**Kick-off: folding spray drone, 10 litres**

Growers with small, steep or wet fields can't bring a tractor in, and our dealers keep asking for a machine for them. We will build an agricultural spraying quadcopter with folding arms, sold and repaired through those dealers. Plan for 300 a year. It is a middle-priced product: cost counts, but so does a season without breakdowns.

What it must do:

- Carry 10 litres (10 kg) of liquid and fly for ten minutes from take-off with a full tank.
- Weigh no more than 28 kg at take-off.
- Spray at least 2 L/min, over a strip about 3 m wide.
- Follow programmed rows by satellite, and show the pilot the view ahead, at dusk too.
- Ready to fly, fit within a 1,800 mm square and 700 mm of height.
- Folded, stand on a 950 mm square of van floor. One person folds it without tools.
- Take a level landing at twice its full weight.
- Live outdoors with splashes, spray drift and rinsing.
- Let a dealer change an arm, motor or nozzle with hand tools.

It must take the battery that our dealers already stock and charge: 12 cells, 44.4 V, 16 Ah, 4 kg, 202 mm wide, 222 mm long and 72 mm high, with a two-pole anti-spark plug. The operator changes it at every refill, so it must come out without opening the electronics.

We have a general workshop with sheet cutting, routing, milling, turning, bonding and electrical assembly. Outside firms mould, form and cast plastics, rubber and metals, bend and weld, coat, and make circuit boards. Motors, electronics and spray fittings can come from the trade.

# The design

## What 28 kg asks of four rotors

At the mass limit each rotor lifts 28 × 9.81 / 4 = 69 N. I size the structure for twice that, 140 N. My mass budget is lower: 15 kg with battery and empty tank, so 25 kg full.

A level landing at twice full weight brings 549 N. The loaded aircraft's centre lies about 15 mm ahead of the middle of the legs, which stand 146 mm apart, so each front leg takes 549 × 88 / 146 / 2 = 165 N. The tank with liquid, battery and pump is about 15.8 kg, or 310 N at 2 g. Its centre lies about 22 mm ahead of the middle, so of four hanging screws, 104 mm apart, the front two carry 310 × 74 / 104 / 2 = 110 N each.

## Layout choices

| Choice | Taken | Alternative | Why it loses |
|---|---|---|---|
| Propellers | 762 mm | 610 mm | Ideal hover power rises by 762 / 610, or 25%. |
| Fold | Down, pivot under the tube | Sideways, upright pivot | The lift moment would pull on the latch or cheeks: 40 N m over a 46 mm sleeve is 870 N at full thrust. |
| Battery | Between body and tank | On the upper deck | Every change would mean removing the canopy. |
| Tank support | Clamped to the legs | Hung from the centre plate | The battery bay lies between plate and tank, so hangers would have to pass round the pack. |

The rotors sit 600 mm from the centre with 762 mm propellers. Neighbours are 849 mm apart, which leaves 87 mm between discs. The swept square is 2 × (424.3 + 381) = 1,611 mm.

## Rotor drive

Hover at 69 N needs 538 W of ideal power over a 0.456 m² disc, or about 770 W at an assumed 70% efficiency. At 3,070 rpm that is 2.4 N m. The direct-drive motor is rated at 2.5 N m, with 5 N m peak, so no reducer is needed. That leaves 4% in hover at 28 kg, on an assumed efficiency, so the motor's heat has to be measured before release.

Twice the thrust needs 4.8 N m at 4,340 rpm. At 100 rpm/V that takes 43 V before losses, close to the pack's 44.4 V. At 25 kg it takes 41 V. Full thrust is therefore to be had only from a fresh pack.

Two 6901 bearings carry the hollow 12 mm shaft. A screw and washer clamp their inner rings on a spacer and take the thrust. Vanes under the rotor cap draw air through the pod and stator. Each blade turns on a 10 mm bush, which the pin clamps solid, so a wave spring alone sets the blade's friction.

## A fold that lift closes

The pivot lies 31 mm below the tube axis and 286 mm inside the rotor. Lift makes 140 × 0.286 = 40 N m, which presses the two halves together. The outer face is relieved by 0.3 mm below a land that starts 41 mm above the pivot, so contact stays far from the pin. The face sees at most 40 / 0.041 = 980 N, and the pin barely more. The 6 mm pin in double shear has 57 mm², so 17 MPa.

The latch only holds the arm up on the ground: about 1.5 kg at 286 mm is 4.2 N m, or 73 N at the hook, and twice that in a 2 g landing. The hook is a 4° wedge, which friction locks and the spring drives home to take up play. Against the spring alone, a finger starts to lift its tab with about 4.5 N.

Noses on the inner half stop the arm at 90°, before the nozzle meets the crossbar. With the propellers turned across the arms, each blade tip stops over 20 mm short of its neighbour.

## Arms in carbon fibre, frame in laminate

Two 3 mm plates, 48 mm apart, grip each 40 × 1.5 mm arm tube in split seats at 95 and 157 mm. At the outer seat the moment is 140 × 0.443 = 62 N m. With a section modulus of 1,683 mm³ that is 37 MPa, and up to three times as much, about 110 MPa, at the edge of the 3.1 mm locating hole on the tension side. That may crack phenolic laminate, and a cracked arm would drop the aircraft, so the arm tubes are woven carbon fibre. In the weave the hole's edge may see five times the 37 MPa, or 185 MPa, against an assumed strength of 500 MPa.

I use phenolic laminate for the plates, the masts and the other tubes. It insulates, which matters with a 240 A board 10 mm above the plate, and it saws, routs and drills simply. The price is stiffness: at an assumed 7 GPa an arm of it would rise about 9 mm in hover and ring near 11 Hz. Carbon fibre costs more and conducts, but at an assumed 50 GPa the arm rises about 9 × 7 / 50 = 1.3 mm and rings near 11 × √(50 / 7) = 29 Hz, or somewhat lower with the give of hinge and plates.

The masts are 8 mm thick, so a 10 N knock at the receiver puts about 27 MPa in them. At 5 mm it would be 27 × (8 / 5)³ = 110 MPa, and they would be likely to break. They are a spare part all the same.

## Liquid, battery and legs

The tank's sides run parallel to the splayed legs, and its floor falls to a sump. The filler stands ahead of the body. The battery lies on a slotted plate in a bay on top, between a front lip and two low rear sills. Unstrapped, it lifts over the sills and slides out to the rear.

A bought 5 L/min pump feeds four 110-015 tips of about 0.6 L/min each at 3 bar. At 3.5 bar and full flow it does 29 W of work, 0.09 N m at 3,000 rpm before losses, against 0.15 N m rated. One nozzle hangs under each rotor, so the downwash spreads the spray.

The legs splay by 21° to a 600 mm track. Crossbars tie them 160 mm above the floor.

## How the pieces are made at 300 a year

| Pieces | Material | Process and what it asks |
|---|---|---|
| Plates | Phenolic laminate | Routed; flat outlines, rounded inside corners |
| Arm tubes | Carbon fibre | Bought by the length, sawn and drilled under suction; ends and holes sealed with epoxy, since wet carbon corrodes aluminium |
| Leg, skid, crossbar and stem tubes; masts | Phenolic laminate | Sawn, the tubes then drilled or slotted; straight, constant section |
| Hinges, latch levers, pods, hubs, seats, brackets | Aluminium 6061-T6 | Milled; open pockets |
| Carriers, caps, standoffs, mast feet | Aluminium 6061-T6 | Turned, some then milled |
| Shafts; yokes | Stainless 420; steel S355 | Turned, shafts ground |
| Blades, tee clamps, root fairings | PA6-GF30 | Injection moulded; draft, even walls |
| Canopy, lower shell | ASA | Thermoformed; 3° draft, then trimmed |
| Tank | HDPE | Rotomoulded; 3 mm wall, round edges |
| Filler neck; cap | HDPE; PP | Moulded |
| Collars; seals and pads | EPDM; foam | Die cut |
| Camera bracket | Aluminium 5052-H32 | Laser cut and bent |
| Latch springs; power board | Stainless 304; FR4 | Coiled; etched and soldered |

Motor sets, speed controllers, flight electronics, camera, pump, nozzles, connectors and fasteners are bought.

## Leads and hoses across the fold

Two power leads and a signal lead run inside each arm. A coil in the outer tube stores 52 mm of slack, of which the fold takes 32 mm. The hinge mouths have 2 mm radii. The arm tubes conduct, so a braided sleeve covers the leads from the foam bung at the tube's root to the pod. The 8 mm hoses run under the arms to push-in unions.

At 25 kg, hover takes 3,200 / 44.4 = 72 A, or 18 A an arm, through 60 A plugs. The motor supply has no fuse, because a blown one would drop the aircraft.

## Building and mending it

Each arm is built complete, from pod to root. The lower plate gets its shell, board, leg sockets and lower seats. The arms are laid in and plugged, and the upper plate closes the clamps. Electronics, masts, tank, legs and skids follow, then battery, canopy and propellers.

A dealer removes a motor with four screws from below and unplugs it. An inner arm needs the battery, canopy, electronics bridge and upper plate off.

## Verdict against the brief

| Target | Verdict |
|---|---|
| 10 litres | Met: roughly 11 L inside |
| Ten minutes | Met when spraying, with 434 of 568 Wh, as summed below. Missed if it hovers full throughout: 80% of 710 Wh at 3,200 W gives 10.7 min at 25 kg, but 9.8 min at 26.5 kg. The brief doesn't say which flight counts; if the full hover does, about 0.5 kg must come off |
| 28 kg | Open until weighed: the pieces add up to 26.5 kg full, only 1.5 kg under the limit |
| 2 L/min | Met: about 2.4 L/min |
| 3 m strip | To be tested |
| Rows by satellite, view at dusk | Two receivers with compasses, camera and two lamps fitted; to be tested |
| 1,800 mm square, 700 mm high | Met: 1,611 and 623 mm |
| 950 mm square folded, no tools | Met at rest: 832 mm, in a square turned 45° to the body |
| Landing at twice weight | 165 N × 56 mm / 375 mm³ = 25 MPa in the front legs at the crossbars, against an assumed 100 MPa for the laminate; to be drop-tested |
| Splashes and rinsing | To be tested |
| Hand-tool repair | Met with hex keys and spanners: four screws free a motor and one a nozzle; an arm takes the steps above |
| Dealer battery | Fits, and comes out to the rear with the canopy on; lifted over the sills, it clears the bolt heads above by only 1.5 mm, so to be tried on moulded tanks |
| Middle price | Not costed; quotes for 300 a year are needed before release |
| A season without breakdowns | Not shown: the fatigue life of blades, hubs and hinges, and the bearings' life, have to be worked out and then proved on a test stand |

Weak spots I accept or must prove:

- Adding up the pieces points to 16.5 kg empty, 1.5 kg over budget. Hovering full throughout would then last about 9.8 minutes. But at 2 L/min the tank is empty after five. Even if those five are all flown at 26.5 kg, they take 3,200 × (26.5 / 25)^1.5 × 5 / 60 = 291 Wh, and five more at 16.5 kg take 3,200 × (16.5 / 25)^1.5 × 5 / 60 = 143 Wh: 434 Wh of the 568 Wh that 80% of the pack gives.
- The arm's stiffness, and the stress at the tube's root hole, need load and vibration tests first, since a cracked arm would drop the aircraft. With an empty tank the rotors turn at 3,070 × √(16.5 / 28) / 60 = 39 Hz, not far above the arm's 29 Hz, and a stiffer tube would bring the two together.
- The pods' air slots let mist in, so the windings must be ordered varnished and the bearings sealed, which the parts list doesn't say yet; the controllers are potted.
- The battery plug is the only isolator. There is no stop button. Whoever works the plug reaches in between the propellers, so the flight controller starts disarmed and obeys a stop switch on the transmitter.
- Folded arms hang free and would swing in a moving van. A strap or catch to hold them isn't in the model yet, and must be added before release.
- With four rotors, one dead motor brings the aircraft down, so the flight controller fences it into a field cleared of people.

Release waits for the arm's load and vibration tests, the motor's heat test, the quotes and a strap or catch for the folded arms.

design.py (build123d, millimetres) builds the pieces and their assembly, and ends with product, the parts list, where each made piece names the folder of its shop programs. Its other words: bodies: what moves as one, the first standing still; joins: how the copies of a body hold; joints: a tree, each at 0 in the pose drawn; stops: copies that meet at the end of a range; springs: their two ends; cables: drawn only; order: each copy with the way it comes from, and how far; show: about six seconds of the product at work; carries: the load of its use; yearly: how many are made in a year; spec: the ratings, loads, sizes and flows of such a product; drives: what moves each axis; tools: tool points with their payload; balances: it walks, flies, swims or balances; tolerances: datums, sizes and fits that matter, by piece. Part 1 of 4:

FILE: design.py
"""A 10-litre folding spray quadcopter. The front is -y."""

import functools
from math import atan, cos, degrees, hypot, pi, radians, sin, sqrt, tan

from build123d import *


# ---- Layout
MOTOR_R = 600  # from the centre to each rotor
ARM_Z = 472
ARM_ANGLES = (225, 315, 45, 135)  # front left, front right, rear right, rear left
HANDS = (1, -1, 1, -1)  # 1: anticlockwise from above
HUB_ANGLES = (-16, -3, -13, 53)
BLADE_SWINGS = ((-2, 0), (20, 23), (0, -15), (-12, -18))
FOLD_R, FOLD = 314, 90
TUBE_D, TUBE_WALL = 40, 1.5

# ---- Threads and holes
PITCH = {3: 0.5, 4: 0.7, 5: 0.8}
CLEAR = {3: 3.4, 4: 4.5, 5: 5.5}

# ---- Centre frame
PLATE_T, PLATE_HALF, PLATE_CORNER_R = 3, 135, 164
FRAME_GAP = 48
PLATE_Z = ARM_Z - FRAME_GAP / 2 - PLATE_T  # underside of the lower plate
DECK_Z = ARM_Z + FRAME_GAP / 2 + PLATE_T  # top of the upper plate
SEAT_RS, SEAT_W, SEAT_T, SEAT_BOLT_Y, SEAT_SPLIT = (95, 157), 58, 10, 24.5, 0.5
TUBE_ROOT_R, BUNG_T, HARNESS_Z, HARNESS_D = 85, 6, -8, 10  # each arm's leads enter the tube through a bung
STANDOFF_D, STANDOFF_OUT, STANDOFF_SIDE, STANDOFF_THREAD = 7, 126, 20, 8
HATCH = ((61, 30), (30, 84))  # a quarter of the upper plate's opening, through which the board lifts out
BRIDGE_HALF, BRIDGE_W, BRIDGE_T = 132, 60, 2
WINDOW_D, WINDOW_R, WINDOW_L, WINDOW_W = 64, 77, 32, 56  # lighten the lower plate
BOARD_HALF, BOARD_T, BOARD_POST, BOARD_HOLE_R = 56, 2, 10, 48
BOARD_INLET, BOARD_PUMP, BOARD_MODULE, BOARD_PLUG_H = (9, 33), (34, 10), (-34, -10), 10  # the battery's terminals; JST VH plugs
TERMINAL_W, TERMINAL_H, TERMINAL_PITCH, TERMINAL_HOLE = 13, 10, 2.54, 1.5
LUG_T, LUG_END, MAIN_LEAD_D = 1.5, 22, 8.5  # ring lugs on 6 AWG leads
XT60_PIN_R, XT60_PIN_Y = BOARD_HALF - 15.4, 3.6  # XT60PW sockets, their mouths at the edge
BOARD_Z = PLATE_Z + PLATE_T + BOARD_POST
INLET_Y, INLET_W, INLET_L, INLET_T, INLET_PIN_X, INLET_SCREW_X = 109, 34, 16, 4, 8, 22  # QS10 panel plug
SPRAY_AT, SPRAY_HOLE = (120, 42), 12.2  # M12 socket for the pump and flowmeter, beside the battery's way out
PAD_T, PAD_W, PAD_L, MODULE_X = 3, 34, 50, 72

# ---- Canopy and lower shell
RIM_Z, SHOULDER_Z, CROWN_Z = 456, 512, 540
RIM_HALF, RIM_CORNER, FLANGE_HALF, SHELL_DRAFT = 144.5, 44, 148.5, 3
CANOPY_WALL, TRAY_WALL, TRAY_FLOOR = 1.7, 1.7, 1.9  # 2 mm sheet, thinned by forming
CROWN_HALF, CROWN_FRONT, CROWN_REAR = 59, 113, 66
BROW_R, BROW_SLOPE, APRON_SLOPE = 232, 60, 28
FLUTE_R, FLUTE_X, FLUTE_OUT = 6, 68, 1
ARCH_R, ARCH_DROP = 35, 3
CORNER_R = (2 * RIM_HALF - RIM_CORNER) / sqrt(2)
COLLAR_T = 6
RIM_SEAL_T, RIM_SEAL_SQUEEZED, RIM_SEAL_L, RIM_SEAL_W = 1.5, 1, 184, 8
TRAY_RIM = RIM_Z - RIM_SEAL_SQUEEZED
LEAD_NOTCH, GPS_LEAD_Y, CAMERA_LEAD_X = 6, -16, 46  # the leads are laid into notches in the lower shell's rim
LEAD_Z = TRAY_RIM - LEAD_NOTCH / 2

# ---- Side plates, masts and camera
WING_IN, WING_OUT, WING_W, WING_T, WING_SCREW_X = 98, 231, 56, 2, 106
MAST_X, MAST_D, MAST_L, FOOT_HOLES, FOOT_T, FOOT_H, FOOT_BORE = 191, 8, 144, 23, 3, 34, 20
PUCK_D, PUCK_H, PUCK_SEAT_D, PUCK_SEAT_H, PUCK_SEAT_BORE = 57, 14, 30, 18, 12
CAMERA_W, CAMERA_H, CAMERA_L, CAMERA_Y, CAMERA_Z = 102, 33, 31, -150, 486
LAMP_X, ANTENNA_X, ANTENNA_L, CAMERA_SCREW_X = 35, 39, 88, 20
BRACKET_T, BRACKET_W, BRACKET_Y = 2, 56, -149.5

# ---- Arm hinge; x runs out along the arm from the seam
FAIRING_W, FAIRING_H, FAIRING_WALL = 56, 44, 1.5
SLEEVE_D, SLEEVE_L, SLEEVE_BORE, SLEEVE_BORE_L, SLEEVE_WAY = 46, 50, TUBE_D + 0.1, 42, 32
WAY_EDGE_R, NOSE_DROP = 2, 9.5  # the mouths over which the leads bend; how far the cheeks reach under the pivot
EAR_L, EAR_Y, EAR_H, EAR_R, SLIT_W, SLIT_L = 10, 25, 7, 4.5, 1.5, 24
PIVOT_Z, PIVOT_D, LUG_R, LUG_W, CHEEKS_W, LUG_L, HINGE_WASHER_T = -31, 6, 6, 13, 30, 21, 0.5
SADDLE_Z, KEEL_Z = 24, -23.5  # the flats on top of both halves and under them
CHEEK_GAP = LUG_W + 2 * HINGE_WASHER_T + 0.1
LAND_Z, SEAM_RELIEF = 10, 0.3  # below this height the outer half's face is set back, so that the halves butt far from the pivot
LOCATOR_X = (-28, 38)
LATCH_X, LATCH_Z, LATCH_PIN_D, LATCH_W, FORK_W, LATCH_LIFT = -15, 27.5, 3, 16, 24, 10
LATCH_TOP, TAB_X, TAB_TOP = 31, 34, 36  # the blades pass 20 mm over the tab and the post
CATCH_X, CATCH_TOP, CATCH_R, HOOK_SLOPE = 14, 28, 1.5, 4  # the hook is a self-locking wedge, which its spring drives home until the joint is tight
LATCH_PIN_SEAT = LATCH_PIN_D - 0.02
CATCH_BAND, HOOK_BAND = 0.04, 0.02  # plus or minus: catch and latch pin from the butting faces, and the hook from its pin
POST_X, POST_D, POST_L = -4.5, 5, 12
SPRING_D, SPRING_WIRE, SPRING_FREE, SPRING_COILS = 10.4, 1, 13.5, 2.5  # 21 N as fitted: 4.5 N lifts the tab
SPRING_SEAT, SPRING_WELL = 26.5, 12.5  # the spring stands in a well of the lever
SPRING_L = SADDLE_Z + POST_L - 1 - SPRING_SEAT

# ---- Motor pod; the origin is where the rotor's axis meets the arm's
POD_D, POD_TOP, POD_BOTTOM, POD_WALL, POD_EDGE_R = 92, 2, -23, 2.5, 5
NECK_END, TUBE_END, POD_EAR_XS, POD_EAR_Y, POD_LOCATOR_X = -97, -50, (-92, -83), 25.5, -72
CLAMP_EAR_T, POD_EAR_T, LED_X, LED_LEAD_X = 4, 8, -49, -41
MOTOR_SCREW_R, ESC_SCREW_R, ESC_H, POD_WAY_D, POD_WAY_Z = 39.5, 17, 13, 18, -10.5  # the way passes an XT60 plug
AIR_R, AIR_L, AIR_W = 34, 30, 7  # four slots in the floor let cooling air in and water out
PHASE_X, PHASE_Y, PHASE_PLUG_L = 31, 4, 14  # the motor's plug, beside the controller
CARRIER_D, CARRIER_T, CARRIER_POST_D, CARRIER_TOP, VENT_R, VENT_D = 88, 4, 34, 27, 30.5, 18
STATOR_D, STATOR_H, STATOR_Z, SLOTS, POLES = 81, 20, 6, 36, 40
SHAFT_D, BEARING_D, BEARING_W, PILOT_D, PILOT_H = 12, 24, 6, 16, 2  # 6901 bearings with C3 clearance
BEARING_SEAT, JOURNAL_D = BEARING_D - 0.02, SHAFT_D - 0.01  # N7 and g6: the shaft slides in, and its screw clamps the inner rings on a spacer
SPACER_D, SPACER_BORE, SPACER_L = 15, SHAFT_D + 0.1, CARRIER_TOP - POD_TOP + CARRIER_T - 2 * BEARING_W
YOKE_BORE, YOKE_SEAT, YOKE_Z, YOKE_TOP, BELL_TOP, PRESS, YOKE_PRESS = 88, 87, 3, 33, 39, 0.04, 0.09
VANES, VANE_T, VANE_Z, VANE_CORNER = 12, 3, 30, 3.2  # the fan under the rotor cap
EXHAUST_W, EXHAUST_R = 2, 40  # it blows out through the slit under the cap's bevel
HUB_SCREW_X, HUB_SCREW_Y, HUB_FOOT_T, HUB_T, HUB_END_R, HUB_WAIST = 11, 12, 5, 16, 12, 16
BLADE_PIVOT_X, BLADE_PIN_D, ROOT_T, ROOT_R, BLADE_WASHER_T, STRAP_T = 40, 6, 8.3, 11.5, 0.5, 3
HUB_SLOT_X, HUB_SLOT_L, HUB_SLOT_W, PILLAR_X, BLADE_PIN_L, BLADE_FOLD = 17.5, 15, 7, 28, 16, 90
BUSH_D, BUSH_L, HUB_WEB, NUT_WELL, STRAP_BOSS_R = 10, 10, 5, 13, 10  # pin and lock nut clamp strap, bush and hub solid; a wave spring sets the blade's friction
PILLAR_H = BUSH_L - 0.2
BLADE_Z, STRAP_Z = BELL_TOP + HUB_T + BLADE_WASHER_T + ROOT_T / 2, BELL_TOP + HUB_T + BUSH_L
PROP_D, PROP_PITCH, BLADE_RISE = 762, 279, 5  # 30 x 11 inch
ROOT_FLAT, ROOT_BLEND = 11.5, 34  # a flat for the gate; where the square root has run out into the shank
ROOT_SKIN, CORE_W, CORE_PITCH = 3, 1.5, 5.4  # narrow grooves under the root run with the load
# From the pivot: leading edge, trailing edge, thickness
BLADE_ROWS = ((14, 11.5, -11.5, 7.9), (24, 12.5, -13.5, 7.3), (36, 14, -17.5, 6), (52, 16.5, -25, 4.5), (70, 18, -31, 4.3), (90, 19, -33, 4.3), (115, 19, -32.5, 4.2),
              (145, 18.5, -30.5, 4), (180, 17.5, -27.5, 3.8), (220, 16.5, -23.5, 3.4), (260, 14.5, -19, 3), (300, 12, -14.5, 2.5), (320, 10.6, -12.3, 2.2),
              (331, 9.4, -11, 2.1), (336, 7.8, -10.3, 2), (339.5, 4.6, -9.6, 2), (PROP_D // 2 - BLADE_PIVOT_X, 1.5, -9, 2))

# ---- Nozzle, under the pod
SOCKET_FLANGE_D, SOCKET_FLANGE_T, SOCKET_D, SOCKET_END, STEM_GRIP = 42, 3, 23, -82, 48
STEM_D, STEM_WALL, STEM_END, STEM_SLOT_Z, STEM_SLOT_L, STEM_SLOT_W = 18, 1.5, -158, -99, 26, 9
VALVE_Z, GREEN_Z, TIP_Z, VALVE_SKEW = -171, -190, -216, 20

# ---- Landing gear
SPLAY, LEG_Y, LEG_D, SKID_X, SKID_Z, SKID_L, RAIL_D, GEAR_WALL = 21, 73, 20, 300, 15, 500, 18, 1.5
CROSSBAR_Z, FOAM_D, FOAM_L = 160, 30, 144
LEG_TOP_X = SKID_X - (PLATE_Z - SKID_Z) * tan(radians(SPLAY))
LEG_RUN = (PLATE_Z - SKID_Z) / cos(radians(SPLAY))  # along the leg, from the plate to the skid's axis
CROSSBAR_RUN = (PLATE_Z - CROSSBAR_Z) / cos(radians(SPLAY))
CROSSBAR_X = LEG_TOP_X + CROSSBAR_RUN * sin(radians(SPLAY))
LEG_SOCKET_D, LEG_SOCKET_FLATS, LEG_SOCKET_BORE = 26, 25, LEG_D + 0.1
LEG_SOCKET_FLANGE, LEG_SOCKET_FLOOR, LEG_SOCKET_L, LEG_BOLT_RUN = 11, 13, 48, 36
LEG_SCREWS = ((-23, -7), (-23, 7), (-11, -10), (-11, 10))
TEE_WALL, TEE_L, TEE_BRANCH, TEE_BOLT, TEE_BOSS, TEE_DRAFT, CLAMP_GAP = 3, 54, 46, 28, 15, 3, 0.5
SKID_TEE = (RAIL_D, LEG_D, 90, RAIL_D / 2)  # through bore, branch bore, angle, where the branch tube ends
CROSS_TEE = (LEG_D, RAIL_D, 90 - SPLAY, 16)

# ---- Tank
TANK_TOP, TANK_FRONT, TANK_REAR, TANK_WALL, TANK_EDGE_R = 370, -153, 145, 3, 6.5
TANK_HALF, TANK_BELT, TANK_CHINE, SUMP_Z = 163, (308, 290), 256, 222
TANK_STANDOFF, TANK_CLAMP_RUN, TANK_CLAMP_T, TANK_SCREW_OFF = 24, 112, 12, 21
SNOUT_HALF, SNOUT_CHIN, LIP_TOP = 67, 343, 382
NECK_Y, NECK_TOP = -231, 392
NECK_D, NECK_PITCH, NECK_WALL, NECK_FLANGE_D, NECK_FLANGE_T, NECK_HOLE, NECK_TIP = 114, 3, 4.6, 120, 3.5, 109, 4  # M114 x 3
CAP_D, CAP_H, CAP_WALL, CAP_DISH_D, CAP_DISH, CAP_RIBS = 120, 22, 3, 76, 3, 12
CAP_BEAD, CAP_BEAD_H = 1.8, 3
GASKET_T, GASKET_SQUEEZED, NECK_LEDGE = 3, 2, 2
BAY_HALF, BAY_FRONT, BAY_Z = 117, -135, 360  # the battery's bay
INSERT_HOLE, INSERT_FLANGE_D, INSERT_HEAD = 10, 16, 2  # spin-welded bosses
SHELF_HALF, SHELF_L, SHELF_T, SHELF_SCREWS, STRAP_Y, STRAP_W, WEBBING_T = 113, 204, 2, (105, 70), 45, 25, 1.5
BATTERY_W, BATTERY_L, BATTERY_H, BATTERY_Y = 202, 222, 72, -17
SILL_X, SILL_Y, SILL_W, SILL_L, SILL_H = 52, 101, 64, 24, 7.5  # two sills stop the battery at the rear; it is lifted over them
PUMP_Y, PUMP_HOLES, OUTLET_Y, OUTLET_HOLE = 14, 48, -38, 16

UP = (Align.CENTER, Align.CENTER, Align.MIN)
DOWN = (Align.CENTER, Align.CENTER, Align.MAX)
CUT = Mode.SUBTRACT


def polar(radius, angle, across=0):
    a = radians(angle)
    return (radius * cos(a) - across * sin(a), radius * sin(a) + across * cos(a))


def corners(x, y):
    return [(x, y), (-x, y), (-x, -y), (x, -y)]


SEAT_BOLTS = [polar(r, a, s * SEAT_BOLT_Y) for a in ARM_ANGLES for r in SEAT_RS for s in (-1, 1)]
ROOT_LOCATORS = [polar(r, a) for a in ARM_ANGLES for r in SEAT_RS]
STANDOFFS = [polar(STANDOFF_OUT, a, s * STANDOFF_SIDE) for a in (0, 180, 270, 90) for s in (-1, 1)]
WING_BOLTS = corners(WING_SCREW_X, STANDOFF_SIDE)
BOARD_POSTS = [polar(BOARD_HOLE_R, a) for a in (0, 90, 180, 270)]
SOCKET_SCREWS = [(x + s * dx, y + dy) for (x, y), s in zip(corners(LEG_TOP_X, LEG_Y), (1, -1, -1, 1)) for dx, dy in LEG_SCREWS]
INLET_SCREWS = [(s * INLET_SCREW_X, INLET_Y) for s in (-1, 1)]
RIM_BOLTS = corners(FLUTE_X, RIM_HALF) + [(RIM_HALF, 0), (-RIM_HALF, 0)]
FOOT_SCREWS = corners(FOOT_HOLES / 2, FOOT_HOLES / 2)
MOTOR_SCREWS = [polar(MOTOR_SCREW_R, a) for a in (45, 135, 225, 315)]
ESC_SCREWS = [polar(ESC_SCREW_R, a) for a in (45, 135, 225, 315)]
VENTS = [polar(VENT_R, a) for a in (0, 90, 180, 270)]
TERMINALS = [(s * BOARD_INLET[0], BOARD_INLET[1]) for s in (1, -1)]
TERMINAL_PINS = [(TERMINAL_PITCH * i, TERMINAL_PITCH * j) for i in range(-2, 3) for j in range(-2, 3) if i or j]
POD_EARS = [(x, s * POD_EAR_Y) for x in POD_EAR_XS for s in (-1, 1)]
HUB_SCREWS = corners(HUB_SCREW_X, HUB_SCREW_Y)
SHELF_BOLTS = [(x, y + BATTERY_Y) for x, y in corners(*SHELF_SCREWS)]
PUMP_SCREWS = [(x, y + PUMP_Y) for x, y in corners(PUMP_HOLES / 2, PUMP_HOLES / 2)]

# Legs: z runs up the leg from where its axis meets the lower plate, x outboard
LEGS = [Rot(0, 0, turn) * Pos(LEG_TOP_X, y, PLATE_Z) * Rot(0, -SPLAY, 0) for turn in (0, 180) for y in (-LEG_Y, LEG_Y)]
# Tank brackets: x outboard, y toward the tank's middle
TANK_CLAMPS = [leg * Pos(0, 0, -TANK_CLAMP_RUN) * Rot(180 * (k % 2), 0, 0) for k, leg in enumerate(LEGS)]
# Threaded bosses on the tank's skin: z points out of the tank
SIDE_INSERTS = [place * Pos(-TANK_STANDOFF, TANK_SCREW_OFF, 0) * Rot(0, 90, 0) for place in TANK_CLAMPS]
TOP_INSERTS = [Pos(x, y, BAY_Z) for x, y in SHELF_BOLTS]
PUMP_INSERTS = [Pos(x, y, SUMP_Z) * Rot(180, 0, 0) for x, y in PUMP_SCREWS]


# ---------------------------------------------------------------- Features
def rod(at, along, d, length, mode=Mode.ADD):
    with Locations(Plane(at, z_dir=along)):
        Cylinder(d / 2, length, align=UP, mode=mode)


def hole(at, along, d, depth):
    rod(at, along, d, depth, CUT)


def tapped(at, along, m, depth):
    """A blind thread, with its tap drill three pitches deeper."""
    hole(at, along, m, depth)
    hole(at, along, m - PITCH[m], depth + 3 * PITCH[m])


def holes(points, d, z=-100, depth=200):
    for x, y in points:
        hole((x, y, z), (0, 0, 1), d, depth)


def turned(profile, mode=Mode.ADD):
    """A profile of (radius, z), revolved about z."""
    with BuildSketch(Plane.XZ) as section:
        Polygon(*profile, align=None)
    revolve(section.sketch, Axis.Z, mode=mode)


def outline(points):
    """A face through (x, y) or (x, y, corner radius)."""
    with BuildSketch(mode=Mode.PRIVATE) as shape:
        Polygon(*[p[:2] for p in points], align=None)
        for p in points:
            if len(p) > 2:
                fillet(shape.vertices().sort_by_distance((*p[:2], 0))[0], p[2])
    face = shape.face()
    return face if face.normal_at().Z > 0 else -face


def near(vertices, points):
    return [vertices.sort_by_distance((*p, 0))[0] for p in points]


def octagon(half, corner, radius=0):
    a = half - corner
    points = [(-a, -half), (a, -half), (half, -a), (half, a), (a, half), (-a, half), (-half, a), (-half, -a)]
    return [(*p, radius) for p in points] if radius else points


def facet(at, normal, inset=0):
    """Cuts away what lies outside a plane."""
    n = Vector(normal).normalized()
    split(bisect_by=Plane(Vector(at) - n * inset, z_dir=n), keep=Keep.BOTTOM)


def creases(part, least=5):
    """The edges at which two faces meet at an angle."""
    sides = {}
    for face in part.faces():
        for edge in face.edges():
            sides.setdefault(edge, []).append(face.normal_at(edge @ 0.5))
    return [edge for edge, normals in sides.items() if normals[0].get_angle(normals[-1]) > least]


def one(builder):
    return builder.part.solids().sort_by(SortBy.VOLUME)[-1]


# ---------------------------------------------------------------- Canopy and lower shell
def shell_outline(z, inset, lean):
    """The eight-sided plan of a shell's wall at height z; lean is 1 for the canopy and -1 for the lower shell."""
    back = inset + lean * (z - RIM_Z) * tan(radians(SHELL_DRAFT))
    return RIM_HALF - back, RIM_CORNER - back * (2 - sqrt(2))


def flutes(inset, lean, height):
    for x, y in RIM_BOLTS:
        out = Vector(0, y / RIM_HALF) if abs(y) == RIM_HALF else Vector(x / RIM_HALF, 0)
        with Locations(Plane(Vector(x, y, RIM_Z - 5 * lean) + out * FLUTE_OUT, z_dir=Vector(0, 0, lean) - out * tan(radians(SHELL_DRAFT)) / 2)):
            Cone(FLUTE_R + inset, FLUTE_R + inset + height * tan(radians(SHELL_DRAFT)) / 2, height, align=UP, mode=CUT)


def flute_edges(part, rim):
    return [e for e in creases(part, 45) if abs(e.center().Z - rim) > 1 and min(hypot(e.center().X - x, e.center().Y - y) for x, y in RIM_BOLTS) < 14]


@functools.cache
def canopy_form(inset):
    """The canopy as a solid, inset from its outer skin."""
    foot = RIM_Z - 2 - inset
    shoulder, crown = SHOULDER_Z - 0.8 * inset, CROWN_Z - inset
    side, front, rear = CROWN_HALF - 0.2 * inset, CROWN_FRONT - 0.4 * inset, CROWN_REAR - 0.2 * inset
    rings = [Wire.make_polygon([(x, y, z) for x, y in octagon(*shell_outline(z, inset, 1))]) for z in (foot, shoulder)]
    back = lambda angle: (side * cos(radians(angle)), rear - side + side * sin(radians(angle)), crown)
    nose, cheek = (side - 6, 6 - front, crown), (side, 13 - front, crown)
    left = lambda p: (-p[0], *p[1:])
    top = Wire([Edge.make_three_point_arc(left(nose), (0, -front, crown), nose), Edge.make_line(nose, cheek), Edge.make_line(cheek, back(0)),
                *[Edge.make_three_point_arc(back(a), back((a + b) / 2), back(b)) for a, b in ((0, 50), (50, 130), (130, 180))],
                Edge.make_line(back(180), left(cheek)), Edge.make_line(left(cheek), left(nose))])
    with BuildPart() as brow:  # the scoop over the camera
        run = 40 / tan(radians(BROW_SLOPE))
        radius = BROW_R - inset / sin(radians(BROW_SLOPE))
        with Locations((0, -130, CROWN_Z - 10)):
            Box(260, 90, 50)
        with Locations((0, BROW_R - CROWN_FRONT + 2, CROWN_Z - 40)):
            Cone(radius + run, radius - run, 80, align=UP, mode=CUT)
        facet((0, -shell_outline(SHOULDER_Z, 0, 1)[0], SHOULDER_Z + 1.5), (0, sin(radians(APRON_SLOPE)), -cos(radians(APRON_SLOPE))), -inset)
    with BuildPart() as form:
        add(Solid.make_loft([*rings, top], ruled=True))
        add(brow.part, mode=CUT)
        walls = [e for e in form.edges() if e.bounding_box().max.Z < shoulder + 0.1 and e.center().Z > foot + 1]
        fillet([e for e in walls if e.center().Z > shoulder - 0.1], 4 - inset)
        flutes(inset, 1, 80)
        fillet(flute_edges(form.part, foot), 3 - inset)
    return one(form)


def arches(gap=0):
    """The four openings for the arm collars."""
    for angle in ARM_ANGLES:
        with BuildSketch(Plane((*polar(CORNER_R - COLLAR_T - 8, angle), ARM_Z - ARCH_DROP), x_dir=(*polar(1, angle + 90), 0), z_dir=(*polar(1, angle), 0))) as arch:
            Circle(ARCH_R)
            Rectangle(2 * ARCH_R, 40, align=(Align.CENTER, Align.MAX))
        extrude(arch.sketch, amount=70, mode=CUT)


def make_canopy():
    with BuildPart() as canopy:
        add(canopy_form(0))
        with Locations((0, 0, RIM_Z)):
            Box(2 * FLANGE_HALF, 2 * FLANGE_HALF, CANOPY_WALL, align=UP)
        facet((0, 0, RIM_Z), (0, 0, -1))
        add(canopy_form(CANOPY_WALL), mode=CUT)
        arches()
        holes(RIM_BOLTS, CLEAR[3], RIM_Z, CANOPY_WALL)
    return one(canopy)


@functools.cache
def tray_form(inset):
    floor = PLATE_Z if inset else PLATE_Z - TRAY_FLOOR
    with BuildPart() as form:
        add(Solid.make_loft([Wire.make_polygon([(x, y, z) for x, y in octagon(*shell_outline(z, inset, -1))]) for z in (floor, RIM_Z + 1 + inset)], ruled=True))
        fillet(form.edges().group_by(Axis.Z)[0], 3.5 - inset)
        flutes(inset, -1, 25)
        fillet(flute_edges(form.part, RIM_Z + 1 + inset), 2.5 - inset)
    return one(form)


# Windows in the lower shell for what is bolted to the lower plate: centre, length in x, length in y
TRAY_WINDOWS = ([((x, y), 50, 32) for x, y in corners(127, LEG_Y)] + [((s * 124, 0), 54, WING_W + 1) for s in (-1, 1)]
                + [((0, -134), BRACKET_W + 1, 34), ((0, INLET_Y), 2 * INLET_SCREW_X + 11, INLET_L + 5), ((117, SPRAY_AT[1]), 30, 44)])
TRAY_WINDOW_R, TRAY_WINDOW_TOP, BOLT_WINDOW = 3, PLATE_Z + 0.3, 10  # the plate covers each window, or what is bolted there fills it; the chinks drain the shell
# The leads' notches: x points out through the wall
LEAD_WAYS = [Pos(x, y, LEAD_Z) * Rot(0, 0, turn) for x, y, turn in ((RIM_HALF, GPS_LEAD_Y, 0), (-RIM_HALF, GPS_LEAD_Y, 180), (CAMERA_LEAD_X, -RIM_HALF, -90), (-CAMERA_LEAD_X, -RIM_HALF, -90))]
TRAY_SCREW_HOLES, TRAY_CORNER_R = BOARD_POSTS + STANDOFFS[6:], CORNER_R - COLLAR_T + 29.5


def make_lower_shell():
    with BuildPart() as shell:
        add(tray_form(0))
        with Locations((0, 0, TRAY_RIM)):
            Box(2 * FLANGE_HALF, 2 * FLANGE_HALF, TRAY_WALL, align=DOWN)
        facet((0, 0, TRAY_RIM), (0, 0, 1))
        add(tray_form(TRAY_WALL), mode=CUT)
        with BuildSketch(Plane.XY.offset(PLATE_Z - 5)):
            with PolarLocations(TRAY_CORNER_R, 4, 45):
                RectangleRounded(60, 2 * ARCH_R + 1, TRAY_WINDOW_R)
        extrude(amount=30, mode=CUT)
        with BuildSketch(Plane.XY.offset(TRAY_WINDOW_TOP)):
            for at, length, width in TRAY_WINDOWS:
                with Locations(at):
                    RectangleRounded(length, width, TRAY_WINDOW_R)
            with Locations(*SEAT_BOLTS, *ROOT_LOCATORS):
                Circle(BOLT_WINDOW / 2)
        extrude(amount=-6, mode=CUT)
        holes(RIM_BOLTS, CLEAR[3], TRAY_RIM - TRAY_WALL, TRAY_WALL)
        holes(TRAY_SCREW_HOLES, CLEAR[3], PLATE_Z - 5, 6)
        with Locations(*LEAD_WAYS):
            Box(2 * LEAD_NOTCH, LEAD_NOTCH, LEAD_NOTCH, mode=CUT)
    return one(shell)


RIM_SEAL_OUTLINE, RIM_SEAL_HOLES = [(x, y, 1) for x, y in corners(RIM_SEAL_W / 2, RIM_SEAL_L / 2)], [(0, i * FLUTE_X) for i in (-1, 0, 1)]


def make_rim_seal():
    """Self-adhesive EPDM sponge between the rims of the two shells."""
    with BuildPart() as seal:
        extrude(outline(RIM_SEAL_OUTLINE), amount=RIM_SEAL_T)
        holes(RIM_SEAL_HOLES, CLEAR[3])
    return seal.part


COLLAR_HALF, COLLAR_BORE = ARCH_R - 0.3, TUBE_D - 0.9
COLLAR_OUTLINE = [(s * COLLAR_HALF, PLATE_Z - ARM_Z, 1) for s in (-1, 1)] + [(s * COLLAR_HALF, COLLAR_HALF - ARCH_DROP, COLLAR_HALF - 0.7) for s in (1, -1)]


def make_arm_collar():
    """Closes a corner of the shells round the arm against splashes; z runs out along the arm, y up."""
    with BuildPart() as collar:
        with BuildSketch(Plane.XY.offset(-COLLAR_T)):
            add(outline(COLLAR_OUTLINE))
            Circle(COLLAR_BORE / 2, mode=CUT)
        extrude(amount=COLLAR_T)
    return one(collar)


# ---------------------------------------------------------------- Tank
@functools.cache
def tank_form(inset):
    """The tank as a solid, inset from its outer skin."""
    s, c = sin(radians(SPLAY)), cos(radians(SPLAY))
    with BuildPart() as belly:
        with Locations((0, (TANK_FRONT + TANK_REAR) / 2, (TANK_TOP + SUMP_Z) / 2)):
            Box(2 * (TANK_HALF - inset), TANK_REAR - TANK_FRONT - 2 * inset, TANK_TOP - SUMP_Z - 2 * inset)
        for x in (-1, 1):
            facet((x * (LEG_TOP_X - TANK_STANDOFF / c), 0, PLATE_Z), (x * c, 0, s), inset)  # parallel to the legs
            facet((x * TANK_HALF, 0, TANK_BELT[1]), (x, 0, -0.65), inset)
            facet((x * 140, 0, TANK_CHINE), (x * 0.34, 0, -1), inset)  # the funnel
            for end, y in ((TANK_FRONT, -1), (TANK_REAR, 1)):
                facet((x * 126, end, TANK_BELT[0]), (x * 1.5, y, 0.06), inset)
                facet((x * 124, end, TANK_BELT[1]), (x * 1.5, y, -0.55), inset)
        with BuildSketch(Plane.XY.offset(TANK_TOP - inset)):  # the snout
            with Locations((0, NECK_Y)):
                Circle(SNOUT_HALF - inset)
                Rectangle(2 * (SNOUT_HALF - inset), 100, align=(Align.CENTER, Align.MIN))
        extrude(amount=-130)
        facet((0, NECK_Y - SNOUT_HALF, SNOUT_CHIN), (0, -1, -1.07), inset)
        for end, y in ((TANK_FRONT, -1), (TANK_REAR, 1)):
            facet((0, end, TANK_CHINE - 2), (0, y * 0.33, -1), inset)
        fillet([e for e in belly.edges().filter_by(Axis.Z) if abs(e.center().X) < SNOUT_HALF + 1 and e.center().Y > NECK_Y + 1], 4 + inset)
        fillet(creases(belly.part), TANK_EDGE_R - inset)
    with BuildPart() as lip:  # the battery's front stop
        with BuildSketch(Plane.XY.offset(LIP_TOP - inset)):
            with Locations((0, BAY_FRONT - 9)):
                RectangleRounded(2 * SNOUT_HALF - 12 - 1.3 * inset, 11 - 1.3 * inset, 5.4 - 0.65 * inset)
        extrude(amount=-19, taper=-22)
        fillet(lip.edges().group_by(Axis.Z)[-1], 5 - inset)
    with BuildPart() as bay:
        with BuildSketch(Plane.XY.offset(BAY_Z - inset)):
            with Locations((0, BAY_FRONT + 165)):
                RectangleRounded(2 * (BAY_HALF + inset), 2 * (165 + inset), 14 + inset)
        extrude(amount=30)
        fillet(bay.edges().group_by(Axis.Z)[0], 3 + inset)
    with BuildPart() as sills:
        with BuildSketch(Plane.XY.offset(BAY_Z + SILL_H - inset)):
            with Locations((SILL_X, SILL_Y), (-SILL_X, SILL_Y)):
                RectangleRounded(SILL_W - 2 * inset, SILL_L - 2 * inset, 8 - inset)
        extrude(amount=-SILL_H - 1, taper=-3)
        fillet(sills.edges().group_by(Axis.Z)[-1], 3.5 - inset)
    with BuildPart() as form:
        add(belly.part)
        add(lip.part)
        add(bay.part, mode=CUT)
        add(sills.part)
        fillet([e for e in creases(form.part) if abs(e.center().Z - BAY_Z + inset) < 0.01 and abs(e.center().Y - SILL_Y) < SILL_L and abs(e.center().X) < SILL_X + SILL_W / 2 + 2], 0.5 + inset)
    return one(form)


def make_tank():
    with BuildPart() as tank:
        add(tank_form(0))
        add(tank_form(TANK_WALL), mode=CUT)
        hole((0, NECK_Y, TANK_TOP), (0, 0, -1), NECK_HOLE, TANK_WALL + 0.5)
        for place in SIDE_INSERTS + TOP_INSERTS + PUMP_INSERTS:
            with Locations(place):
                Cylinder(INSERT_HOLE / 2, 10, mode=CUT)
        hole((0, OUTLET_Y, SUMP_Z), (0, 0, 1), OUTLET_HOLE, 5)
    return one(tank)


# ---------------------------------------------------------------- Blades
def blade_stations(hand):
    """For each row: the points from the leading to the trailing edge, on the upper and the lower face."""
    stations = []
    for x, lead, trail, thick in BLADE_ROWS:
        root = max(0, min(1, (52 - x) / 38))  # 1 at the root, where the section is a flat oval
        slope = PROP_PITCH / (2 * pi * max(x + BLADE_PIVOT_X, 115)) * (1 - root) ** 1.2
        rise = BLADE_RISE * (x / BLADE_ROWS[-1][0]) ** 2
        faces = []
        for side in (1, -1):
            points = []
            for k in range(11):
                t = (1 - cos(pi * k / 10)) / 2
                y = lead + (trail - lead) * t
                full = (1 - root) * 2.6 * sqrt(t) * (1 - t) + root * (4 * t * (1 - t)) ** 0.45
                camber = (1 - root) * 0.035 * (lead - trail) * 4 * t * (1 - t)
                points.append((x, hand * y, rise + slope * y + camber + side * (0.45 + (thick / 2 - 0.45) * full)))
            faces.append(points)
        stations.append(faces)
    return stations


def blade_section(upper, lower):
    spline = lambda points: Edge.make_spline(points, parameters=list(range(len(points))))
    return Wire([spline(upper), Edge.make_line(upper[-1], lower[-1]), spline(lower[::-1]), Edge.make_line(lower[0], upper[0])])


def root_section(x, half, thick):
    """A slice of the square root, drafted both ways from its middle."""
    top = half - thick / 2 * tan(radians(2))
    return Wire.make_polygon([(x, half, 0), (x, top, thick / 2), (x, -top, thick / 2), (x, -half, 0), (x, -top, -thick / 2), (x, top, -thick / 2)])


def root_coring():
    """Four grooves that run out under the shank; the outer two join behind the eye."""
    floor, half, loop = ROOT_T / 2 - ROOT_SKIN, CORE_W / 2, 1.5 * CORE_PITCH
    with BuildPart(mode=Mode.PRIVATE) as coring:
        for y, start in ((loop, 0), (-loop, 0), (CORE_PITCH / 2, 6.5), (-CORE_PITCH / 2, 6.5)):
            tops = [(start, floor), (BLADE_ROWS[0][0], floor)]
            tops += [(upper[0][0], min(upper, key=lambda p: abs(p[1] - y))[2] - ROOT_SKIN - max(0, upper[0][0] - 40) / 6) for upper, _ in blade_stations(1)[1:4]]
            add(Solid.make_loft([Wire.make_polygon([(x, y - half + 0.1, z), (x, y + half - 0.1, z), (x, y + half + 0.1, -12), (x, y - half - 0.1, -12)]) for x, z in tops], ruled=True))
        with BuildSketch(Plane.YZ):
            Polygon((loop - half + 0.1, floor), (loop - half - 0.1, -12), (loop + half + 0.1, -12), (loop + half - 0.1, floor), align=None)
        revolve(axis=Axis.Z, revolution_arc=180)
    return coring.part


@functools.cache
def make_blade():
    """Turns anticlockwise. Blades are weighed and fitted in pairs that match within 0.1 g, and each propeller is balanced."""
    r, start = ROOT_R + 0.3, BLADE_ROWS[0][0] + 0.5
    with BuildPart() as blade:
        add(Solid.make_loft([blade_section(*faces) for faces in blade_stations(1)]))
        with BuildSketch():
            Circle(r)
            Rectangle(start, 2 * r, align=(Align.MIN, Align.CENTER))
            with Locations((-ROOT_FLAT, 0)):
                Rectangle(2, 2 * ROOT_R, align=(Align.MAX, Align.CENTER), mode=CUT)
        extrude(amount=ROOT_T / 2, both=True, taper=2)
        add(Solid.make_loft([root_section(start, r, ROOT_T), root_section(ROOT_BLEND, 2, 3.5)], ruled=True))
        Cylinder(BUSH_D / 2 + 0.1, ROOT_T, mode=CUT)
        add(root_coring(), mode=CUT)
    return one(blade)


def make_clockwise_blade():
    with BuildPart() as blade:
        add(mirror(make_blade(), Plane.XZ, mode=Mode.PRIVATE))
    return one(blade)


# ---------------------------------------------------------------- Centre frame
def centre_plate():
    with BuildSketch() as plan:
        add(outline(octagon(PLATE_HALF, 2 * PLATE_HALF - PLATE_CORNER_R * sqrt(2), 4)))
    extrude(plan.sketch, amount=PLATE_T)
    holes(SEAT_BOLTS, CLEAR[4])
    holes(STANDOFFS, CLEAR[3])


def make_lower_plate():
    with BuildPart() as plate:
        centre_plate()
        holes(SOCKET_SCREWS, CLEAR[4])
        holes(WING_BOLTS + BOARD_POSTS + INLET_SCREWS + ROOT_LOCATORS, CLEAR[3])
        with BuildSketch():
            with Locations((0, INLET_Y)):
                RectangleRounded(INLET_W + 0.6, INLET_L + 0.6, 2.5)
            with Locations(SPRAY_AT):
                Circle(SPRAY_HOLE / 2)
            Circle(WINDOW_D / 2)
            with PolarLocations(WINDOW_R, 3, 180, 270):
                RectangleRounded(WINDOW_L, WINDOW_W, 8)
        extrude(amount=PLATE_T, mode=CUT)
    return plate.part


def make_upper_plate():
    with BuildPart() as plate:
        centre_plate()
        half = [*HATCH, *((-x, y) for x, y in HATCH[::-1])]
        extrude(outline([(s * x, s * y, 10) for s in (1, -1) for x, y in half]), amount=PLATE_T, mode=CUT)
    return plate.part


def make_controller_bridge():
    """Carries the electronics across the hatch."""
    with BuildPart() as bridge:
        extrude(outline([(x, y, 5) for x, y in corners(BRIDGE_HALF, BRIDGE_W / 2)]), amount=BRIDGE_T)
        holes(STANDOFFS[:4], CLEAR[3])
    return bridge.part


def make_side_plate():
    with BuildPart() as plate:
        w = WING_W / 2
        extrude(outline([(WING_IN, -w, 3), (WING_OUT - 4, -w), (WING_OUT, 4 - w), (WING_OUT, w - 4), (WING_OUT - 4, w), (WING_IN, w, 3)]), amount=WING_T)
        holes(WING_HOLES, CLEAR[3])
    return plate.part


WING_HOLES = ([(x, s * STANDOFF_SIDE) for x in (WING_SCREW_X, STANDOFF_OUT) for s in (-1, 1)] + [(MAST_X + x, y) for x, y in FOOT_SCREWS]
              + [(WING_OUT - 6, s * (WING_W / 2 - 6)) for s in (-1, 1)])


def make_arm_seat():
    """Half of a split clamp; z is the tube's axis and y points to the plate.
    A screw holds each lower half on its plate, and its tip clocks and keeps the tube."""
    with BuildPart() as seat:
        with BuildSketch(Plane.XY.offset(-SEAT_T / 2)):
            w = SEAT_W / 2
            add(outline([(-w, SEAT_SPLIT, 1), (w, SEAT_SPLIT, 1), (w, FRAME_GAP / 2, 1), (-w, FRAME_GAP / 2, 1)]))
            Circle(TUBE_D / 2, mode=CUT)
        extrude(amount=SEAT_T)
        for s in (-1, 1):
            hole((s * SEAT_BOLT_Y, 0, 0), (0, 1, 0), CLEAR[4], FRAME_GAP)
        hole((0, 0, 0), (0, 1, 0), 3, FRAME_GAP)
    return seat.part


def make_standoff():
    with BuildPart() as standoff:
        Cylinder(STANDOFF_D / 2, FRAME_GAP, align=UP)
        chamfer(standoff.edges().filter_by(GeomType.CIRCLE), 0.4)
        tapped((0, 0, 0), (0, 0, 1), 3, STANDOFF_THREAD)
        tapped((0, 0, FRAME_GAP), (0, 0, -1), 3, STANDOFF_THREAD)
    return standoff.part


def make_power_board():
    """Heavy copper, under a conformal coat."""
    with BuildPart() as board:
        extrude(outline(octagon(BOARD_HALF, BOARD_HALF * (2 - sqrt(2)))), amount=BOARD_T)
        holes(BOARD_POSTS, 3.2)
        holes([polar(XT60_PIN_R, a, s * XT60_PIN_Y) for a in ARM_ANGLES for s in (-1, 1)], 2.7)
        with Locations(*TERMINALS), Locations(*TERMINAL_PINS):
            Hole(TERMINAL_HOLE / 2)
    return board.part


def make_damping_pad():
    with BuildPart() as pad:
        extrude(outline([(x, y, 4) for x, y in corners(PAD_W / 2, PAD_L / 2)]), amount=PAD_T)
    return pad.part


def tube(d, wall, start, end):
    with BuildSketch(Plane.XY.offset(start)) as ring:
        Circle(d / 2)
        if wall:
            Circle(d / 2 - wall, mode=CUT)
    extrude(ring.sketch, amount=end - start)


# ---------------------------------------------------------------- Masts and camera
FOOT_PROFILE = [(9, FOOT_T), (7, FOOT_T + 4), (7, 18), (MAST_D / 2 + 1.5, FOOT_H)]
FOOT_LOBE_R = 4


def make_mast_foot():
    with BuildPart() as foot:
        with BuildSketch() as plan:
            Circle(10)
            for angle in (45, 135):
                SlotCenterToCenter(FOOT_HOLES * sqrt(2), 2 * FOOT_LOBE_R, rotation=angle)
            fillet(plan.vertices().filter_by(lambda v: hypot(v.X, v.Y) < 10.1 and abs(v.Y) > 1), 3)
        extrude(amount=FOOT_T)
        turned([(0, FOOT_T), *FOOT_PROFILE, (0, FOOT_H)])
        hole((0, 0, FOOT_H), (0, 0, -1), MAST_D + 0.1, FOOT_BORE)
        holes(FOOT_SCREWS, CLEAR[3])
    return foot.part


def make_mast():
    with BuildPart() as mast:
        tube(MAST_D, 0, 0, MAST_L)
    return mast.part


PUCK_SEAT_PROFILE = [(MAST_D / 2 + 1.5, 0), (MAST_D / 2 + 2, PUCK_SEAT_H - 6), (PUCK_SEAT_D / 2, PUCK_SEAT_H - 2), (PUCK_SEAT_D / 2, PUCK_SEAT_H)]


def make_puck_seat():
    with BuildPart() as seat:
        turned([(0, 0), *PUCK_SEAT_PROFILE, (0, PUCK_SEAT_H)])
        hole((0, 0, 0), (0, 0, 1), MAST_D + 0.1, PUCK_SEAT_BORE)
    return seat.part


BRACKET_BACK, BRACKET_FRONT, CAMERA_SCREW_Y = -119, -176, -166
BRACKET_TOP = CAMERA_Z - CAMERA_H / 2


def make_camera_bracket():
    t, y = BRACKET_T, BRACKET_Y
    with BuildPart() as bracket:
        section = outline([(BRACKET_BACK, PLATE_Z), (y, PLATE_Z, t), (y, BRACKET_TOP, 2 * t), (BRACKET_FRONT, BRACKET_TOP), (BRACKET_FRONT, BRACKET_TOP - t),
                           (y - t, BRACKET_TOP - t, t), (y - t, PLATE_Z - t, 2 * t), (BRACKET_BACK, PLATE_Z - t)])
        extrude(Plane.YZ * section, amount=BRACKET_W / 2, both=True)
        holes(STANDOFFS[4:6], CLEAR[3], PLATE_Z - t, t)
        holes([(s * CAMERA_SCREW_X, CAMERA_SCREW_Y) for s in (-1, 1)], CLEAR[3], BRACKET_TOP - t, t)
    return bracket.part


# ---------------------------------------------------------------- Arms
INNER_TUBE_END, OUTER_TUBE_START = FOLD_R - SLEEVE_L + SLEEVE_BORE_L, FOLD_R + SLEEVE_L - SLEEVE_BORE_L
OUTER_TUBE_END = MOTOR_R + TUBE_END
INNER_TUBE_HOLES, OUTER_TUBE_HOLES = [FOLD_R + LOCATOR_X[0]], [FOLD_R + LOCATOR_X[1], MOTOR_R + POD_LOCATOR_X]
FAIRING_L = FOLD_R - SLEEVE_L - 5 - CORNER_R
LOCATOR_HOLE = 3.1


def arm_tube(start, end, locators, below=()):
    """z is the distance from the aircraft's centre, y points up."""
    with BuildPart() as arm:
        tube(TUBE_D, TUBE_WALL, start, end)
        for z in locators:
            hole((0, TUBE_D / 2, z), (0, -1, 0), LOCATOR_HOLE, 4)
        for z in below:
            hole((0, -TUBE_D / 2, z), (0, 1, 0), LOCATOR_HOLE, 4)
    return arm.part


def make_inner_tube():
    return arm_tube(TUBE_ROOT_R, INNER_TUBE_END, INNER_TUBE_HOLES, SEAT_RS)


def make_outer_tube():
    return arm_tube(OUTER_TUBE_START, OUTER_TUBE_END, OUTER_TUBE_HOLES)


@functools.cache
def fairing_form(inset):
    tip = TUBE_D / 2 + 0.1 + FAIRING_WALL
    with BuildPart() as form:
        with BuildSketch():
            Ellipse(FAIRING_W / 2 - inset, FAIRING_H / 2 + 0.5 - inset)
        with BuildSketch(Plane.XY.offset(FAIRING_L)):
            Circle(tip - inset)
        loft(ruled=True)
    return form.part


def make_root_fairing():
    """Flares the inner arm into the body; z runs out along the arm, y up."""
    with BuildPart() as fairing:
        add(fairing_form(0))
        add(fairing_form(FAIRING_WALL), mode=CUT)
    return one(fairing)


def hinge_sleeve(way, locator):
    """What both halves share; way is -1 for the inner half and 1 for the outer."""
    r = SLEEVE_D / 2
    rod((0, 0, 0), (way, 0, 0), SLEEVE_D, SLEEVE_L)
    ears = outline([(y, z, 1.5) for y, z in corners(EAR_Y + EAR_R, EAR_H)])
    extrude(Plane.YZ.offset(way * SLEEVE_L) * ears, amount=-way * EAR_L, dir=(1, 0, 0))
    flank = [(CHEEKS_W / 2, KEEL_Z), (20.5, -9.8), (18.5, 13.2), (FORK_W / 2, SADDLE_Z)]
    extrude(Plane.YZ * outline(flank + [(-y, z) for y, z in flank[::-1]]), amount=way * LUG_L, dir=(1, 0, 0))
    hole((way * SLEEVE_L, 0, 0), (-way, 0, 0), SLEEVE_BORE, SLEEVE_BORE_L)
    hole((0, 0, 0), (way, 0, 0), SLEEVE_WAY, SLEEVE_L)
    fillet(edges().filter_by(GeomType.CIRCLE).filter_by(lambda e: abs(e.radius - SLEEVE_WAY / 2) < 0.01 and abs(e.arc_center.X) < 0.01), WAY_EDGE_R)
    with Locations((way * SLEEVE_L, 0, 0)):
        Box(2 * SLIT_L, 80, SLIT_W, mode=CUT)
    for s in (-1, 1):
        hole((way * (SLEEVE_L - EAR_L / 2), s * EAR_Y, 0), (0, 0, 1), CLEAR[3], EAR_H + 2)
        hole((way * (SLEEVE_L - EAR_L / 2), s * EAR_Y, 0), (0, 0, -1), 3, EAR_H + 2)
        hole((way * (SLEEVE_L - EAR_L / 2), s * EAR_Y, EAR_H), (0, 0, 1), 6, 10)
    hole((locator, 0, r), (0, 0, -1), 3, 5)

def side_profile(points, y0, y1):
    extrude(Plane.XZ.offset(-y0) * outline(points), amount=y1 - y0, dir=(0, 1, 0))


def make_inner_hinge():
    nose, low = KEEL_Z - PIVOT_Z, PIVOT_Z - NOSE_DROP  # the cheeks' noses stop the folded arm, 5 mm before its nozzle would meet the crossbar
    cheek = [(-LUG_L, KEEL_Z), (-LUG_L, KEEL_Z - 3), (-7, low, 6), (nose, low, 0.8), (nose, PIVOT_Z + LUG_R, LUG_R), (0, PIVOT_Z + LUG_R), (0, KEEL_Z)]
    fork = [(-LUG_L, SADDLE_Z), (LATCH_X + 6, SADDLE_Z), (LATCH_X + 6, LATCH_Z + 5, 4), (-LUG_L, LATCH_Z + 5, 4)]
    with BuildPart() as half:
        hinge_sleeve(-1, LOCATOR_X[0])
        for s in (-1, 1):
            side_profile(cheek, *sorted((s * CHEEK_GAP / 2, s * CHEEKS_W / 2)))
            side_profile(fork, *sorted((s * (LATCH_W / 2 + 0.1), s * FORK_W / 2)))
        hole((0, -20, PIVOT_Z), (0, 1, 0), PIVOT_D, 40)
        hole((LATCH_X, -20, LATCH_Z), (0, 1, 0), LATCH_PIN_SEAT, 40)
        hole((POST_X, 0, SADDLE_Z), (0, 0, -1), 4, 10)
    return one(half)


def make_outer_hinge():
    back, low = -LUG_R - 1.2, PIVOT_Z - LUG_R
    lug = [(LUG_L, KEEL_Z), (SEAM_RELIEF, KEEL_Z), (SEAM_RELIEF, PIVOT_Z + LUG_R), (back, PIVOT_Z + LUG_R, LUG_R), (back, low, LUG_R - 0.5), (5, low, 6), (LUG_L, KEEL_Z - 3)]
    catch = [(0, SADDLE_Z), (CATCH_X, SADDLE_Z), (CATCH_X, CATCH_TOP, CATCH_R), (CATCH_X - 4, CATCH_TOP), (0, SADDLE_Z + 0.6)]
    with BuildPart() as half:
        hinge_sleeve(1, LOCATOR_X[1])
        with Locations((0, 0, LAND_Z)):
            Box(2 * SEAM_RELIEF, 2 * SLEEVE_D, SLEEVE_D, align=DOWN, mode=CUT)
        side_profile(lug, -LUG_W / 2, LUG_W / 2)
        side_profile(catch, -LATCH_W / 2, LATCH_W / 2)
        hole((0, -20, PIVOT_Z), (0, 1, 0), PIVOT_D + 0.05, 40)
    return one(half)


def hook_face(z):
    """Where the latch's wedge lies at the height z; it touches the catch's round edge."""
    slope = radians(HOOK_SLOPE)
    return CATCH_X - CATCH_R + (CATCH_R - (z - CATCH_TOP + CATCH_R) * sin(slope)) / cos(slope)


def make_latch_lever():
    lift, tail = radians(LATCH_LIFT), LATCH_X - 5
    heel = LATCH_Z + (SADDLE_Z - LATCH_Z + 5 * sin(lift)) / cos(lift)  # meets the saddle when the lever is lifted
    throat, toe = CATCH_TOP + 1, SADDLE_Z + 0.6
    with BuildPart() as lever:
        side_profile([(tail, heel), (LATCH_X - 0.5, SADDLE_Z + 0.3), (-1.5, SADDLE_Z + 0.2), (9, throat, 5), (hook_face(throat), throat, 2.1), (hook_face(toe), toe), (hook_face(toe) + 3.5, toe),
                      (21, TAB_TOP - 4.5, 4.5), (TAB_X, TAB_TOP - 3, 1), (TAB_X, TAB_TOP, 1), (11, TAB_TOP - 1, 6), (6, LATCH_TOP, 4.5), (tail, LATCH_TOP, 2.5)], -LATCH_W / 2, LATCH_W / 2)
        hole((LATCH_X, -20, LATCH_Z), (0, 1, 0), LATCH_PIN_D + 0.05, 40)
        hole((POST_X, 0, 0), (0, 0, 1), POST_D + 2.2, 50)
        hole((POST_X, 0, SPRING_SEAT), (0, 0, 1), SPRING_WELL, 10)
    return one(lever)


def make_latch_spring():
    with BuildPart() as spring:
        tube(SPRING_D, SPRING_WIRE, 0, SPRING_L)
    return spring.part


# ---------------------------------------------------------------- Motor pod
POD_FLOOR, POD_EAR_L, POD_EAR_OUT, CLAMP_END = POD_BOTTOM + POD_WALL, 19, 30, -47.5
CARRIER_Z = POD_TOP - CARRIER_T


def make_pod_housing():
    r, w = POD_D / 2, SLEEVE_D / 2
    with BuildPart() as pod:
        with BuildSketch(Plane.XY.offset(POD_BOTTOM)) as plan:
            Circle(r)
            Rectangle(-NECK_END, SLEEVE_D, align=(Align.MAX, Align.CENTER))
            fillet(near(plan.vertices(), [(-sqrt(r * r - w * w), s * w) for s in (-1, 1)]), 16)
        extrude(amount=-POD_BOTTOM - SEAT_SPLIT)
        fillet([e for e in pod.edges().group_by(Axis.Z)[0] if e.center().X > NECK_END + 1], POD_EDGE_R)
        rod((0, 0, -SEAT_SPLIT), (0, 0, 1), POD_D, POD_TOP + SEAT_SPLIT)
        x = NECK_END + POD_EAR_L
        half = [(NECK_END, POD_EAR_OUT, 3), (x, POD_EAR_OUT, 3), (x, w, 3.5), (x + 5, w)]
        extrude(Pos(0, 0, -SEAT_SPLIT) * outline(half + [(p[0], -p[1], *p[2:]) for p in half[::-1]]), amount=-POD_EAR_T)
        with BuildSketch(Plane.XY.offset(POD_FLOOR)) as room:  # for the speed controller
            Circle(r - POD_WALL)
            with Locations(*MOTOR_SCREWS):
                Circle(4.2, mode=CUT)
            fillet(room.vertices().filter_by(lambda v: hypot(v.X, v.Y) > r - POD_WALL - 0.01 and abs(v.Y) > 1), 5.5)
        extrude(amount=30, mode=CUT)
        hole((0, 0, CARRIER_Z), (0, 0, 1), CARRIER_D, 10)
        hole((NECK_END, 0, 0), (1, 0, 0), TUBE_D, TUBE_END - NECK_END)
        hole((TUBE_END, 0, POD_WAY_Z), (1, 0, 0), POD_WAY_D, 10)
        holes(MOTOR_SCREWS + ESC_SCREWS, CLEAR[3])
        with BuildSketch(Plane.XY.offset(POD_BOTTOM)):
            with PolarLocations(AIR_R, 4):
                SlotOverall(AIR_L, AIR_W, rotation=90)
        extrude(amount=POD_WALL, mode=CUT)
        holes(POD_EARS, 3, -SEAT_SPLIT - POD_EAR_T, POD_EAR_T)
        holes([(LED_LEAD_X, 0)], 3, POD_BOTTOM, POD_WALL)
    return one(pod)


def make_pod_clamp():
    r = SLEEVE_D / 2
    with BuildPart() as clamp:
        with BuildSketch(Plane.YZ.offset(NECK_END + POD_EAR_L)):
            Circle(r)
        extrude(amount=CLAMP_END - NECK_END - POD_EAR_L)
        with BuildSketch(Plane.YZ.offset(NECK_END)):
            Circle(r)
            Rectangle(2 * POD_EAR_OUT, 2 * (SEAT_SPLIT + CLAMP_EAR_T))
        extrude(amount=POD_EAR_L)
        facet((0, 0, SEAT_SPLIT), (0, 0, -1))
        hole((NECK_END, 0, 0), (1, 0, 0), TUBE_D, TUBE_END - NECK_END)
        holes(POD_EARS, CLEAR[3])
        holes(POD_EARS, 6, SEAT_SPLIT + CLAMP_EAR_T, 10)
        holes([(POD_LOCATOR_X, 0)], 3)
    return one(clamp)


CARRIER_OUTSIDE = [(CARRIER_POST_D / 2 - 0.5, CARRIER_TOP), (CARRIER_POST_D / 2, CARRIER_TOP - 0.5), (CARRIER_POST_D / 2, STATOR_Z), (20, STATOR_Z), (20, POD_TOP),
                   (CARRIER_D / 2 - 0.03, POD_TOP), (CARRIER_D / 2 - 0.03, CARRIER_Z + 0.4), (CARRIER_D / 2 - 0.43, CARRIER_Z)]
CARRIER_WAY = 21.5


def make_stator_carrier():
    r, low, high = BEARING_SEAT / 2, CARRIER_Z + BEARING_W, CARRIER_TOP - BEARING_W
    with BuildPart() as carrier:
        turned([*CARRIER_OUTSIDE, (r + 0.3, CARRIER_Z), (r, CARRIER_Z + 0.3), (r, low), (CARRIER_WAY / 2, low), (CARRIER_WAY / 2, high), (r, high), (r, CARRIER_TOP - 0.3), (r + 0.3, CARRIER_TOP)])
        holes(VENTS, VENT_D)
        holes(MOTOR_SCREWS, 3)
    return carrier.part


SHAFT_END = CARRIER_Z + 0.4  # short of the lower bearing's face
SHAFT_OUTSIDE = [(JOURNAL_D / 2 - 0.4, SHAFT_END), (JOURNAL_D / 2, SHAFT_END + 0.4), (JOURNAL_D / 2, CARRIER_TOP + 0.2), ((SHAFT_D + PRESS) / 2, CARRIER_TOP + 0.7), ((SHAFT_D + PRESS) / 2, BELL_TOP),
                 (PILOT_D / 2 - 0.02, BELL_TOP), (PILOT_D / 2 - 0.02, BELL_TOP + PILOT_H - 0.4), (PILOT_D / 2 - 0.42, BELL_TOP + PILOT_H)]
SHAFT_HOLLOW_D, SHAFT_HOLLOW_L, SHAFT_THREAD = 8, 24, 10


def make_motor_shaft():
    with BuildPart() as shaft:
        turned([(0, SHAFT_END), *SHAFT_OUTSIDE, (0, BELL_TOP + PILOT_H)])
        tapped((0, 0, SHAFT_END), (0, 0, 1), 5, SHAFT_THREAD)
        hole((0, 0, BELL_TOP + PILOT_H), (0, 0, -1), SHAFT_HOLLOW_D, SHAFT_HOLLOW_L)
    return shaft.part


SPACER_PROFILE = [(SPACER_BORE / 2 + 0.3, 0), (SPACER_D / 2, 0), (SPACER_D / 2, SPACER_L), (SPACER_BORE / 2 + 0.3, SPACER_L), (SPACER_BORE / 2, SPACER_L - 0.3), (SPACER_BORE / 2, 0.3)]


def make_bearing_spacer():
    """As long as the carrier between its seats, and of the same metal, so that the balls aren't pinched."""
    with BuildPart() as spacer:
        turned(SPACER_PROFILE)
    return spacer.part


BELL_SPIGOT_R, BELL_UNDER, BELL_WEB, BELL_BOSS_R, BELL_RIM_R = (YOKE_SEAT + YOKE_PRESS) / 2, CARRIER_TOP + 0.8, 3, 20, 41.5
BELL_FOOT, EXHAUST_TOP = CARRIER_TOP, BELL_TOP - BELL_WEB


def vane_cells():
    with BuildSketch(mode=Mode.PRIVATE) as cells:
        Circle(BELL_RIM_R)
        Circle(BELL_BOSS_R, mode=CUT)
        with PolarLocations(POD_D / 4, VANES):
            Rectangle(POD_D / 2, VANE_T, mode=CUT)
        fillet(cells.vertices(), VANE_CORNER)
    return cells.sketch
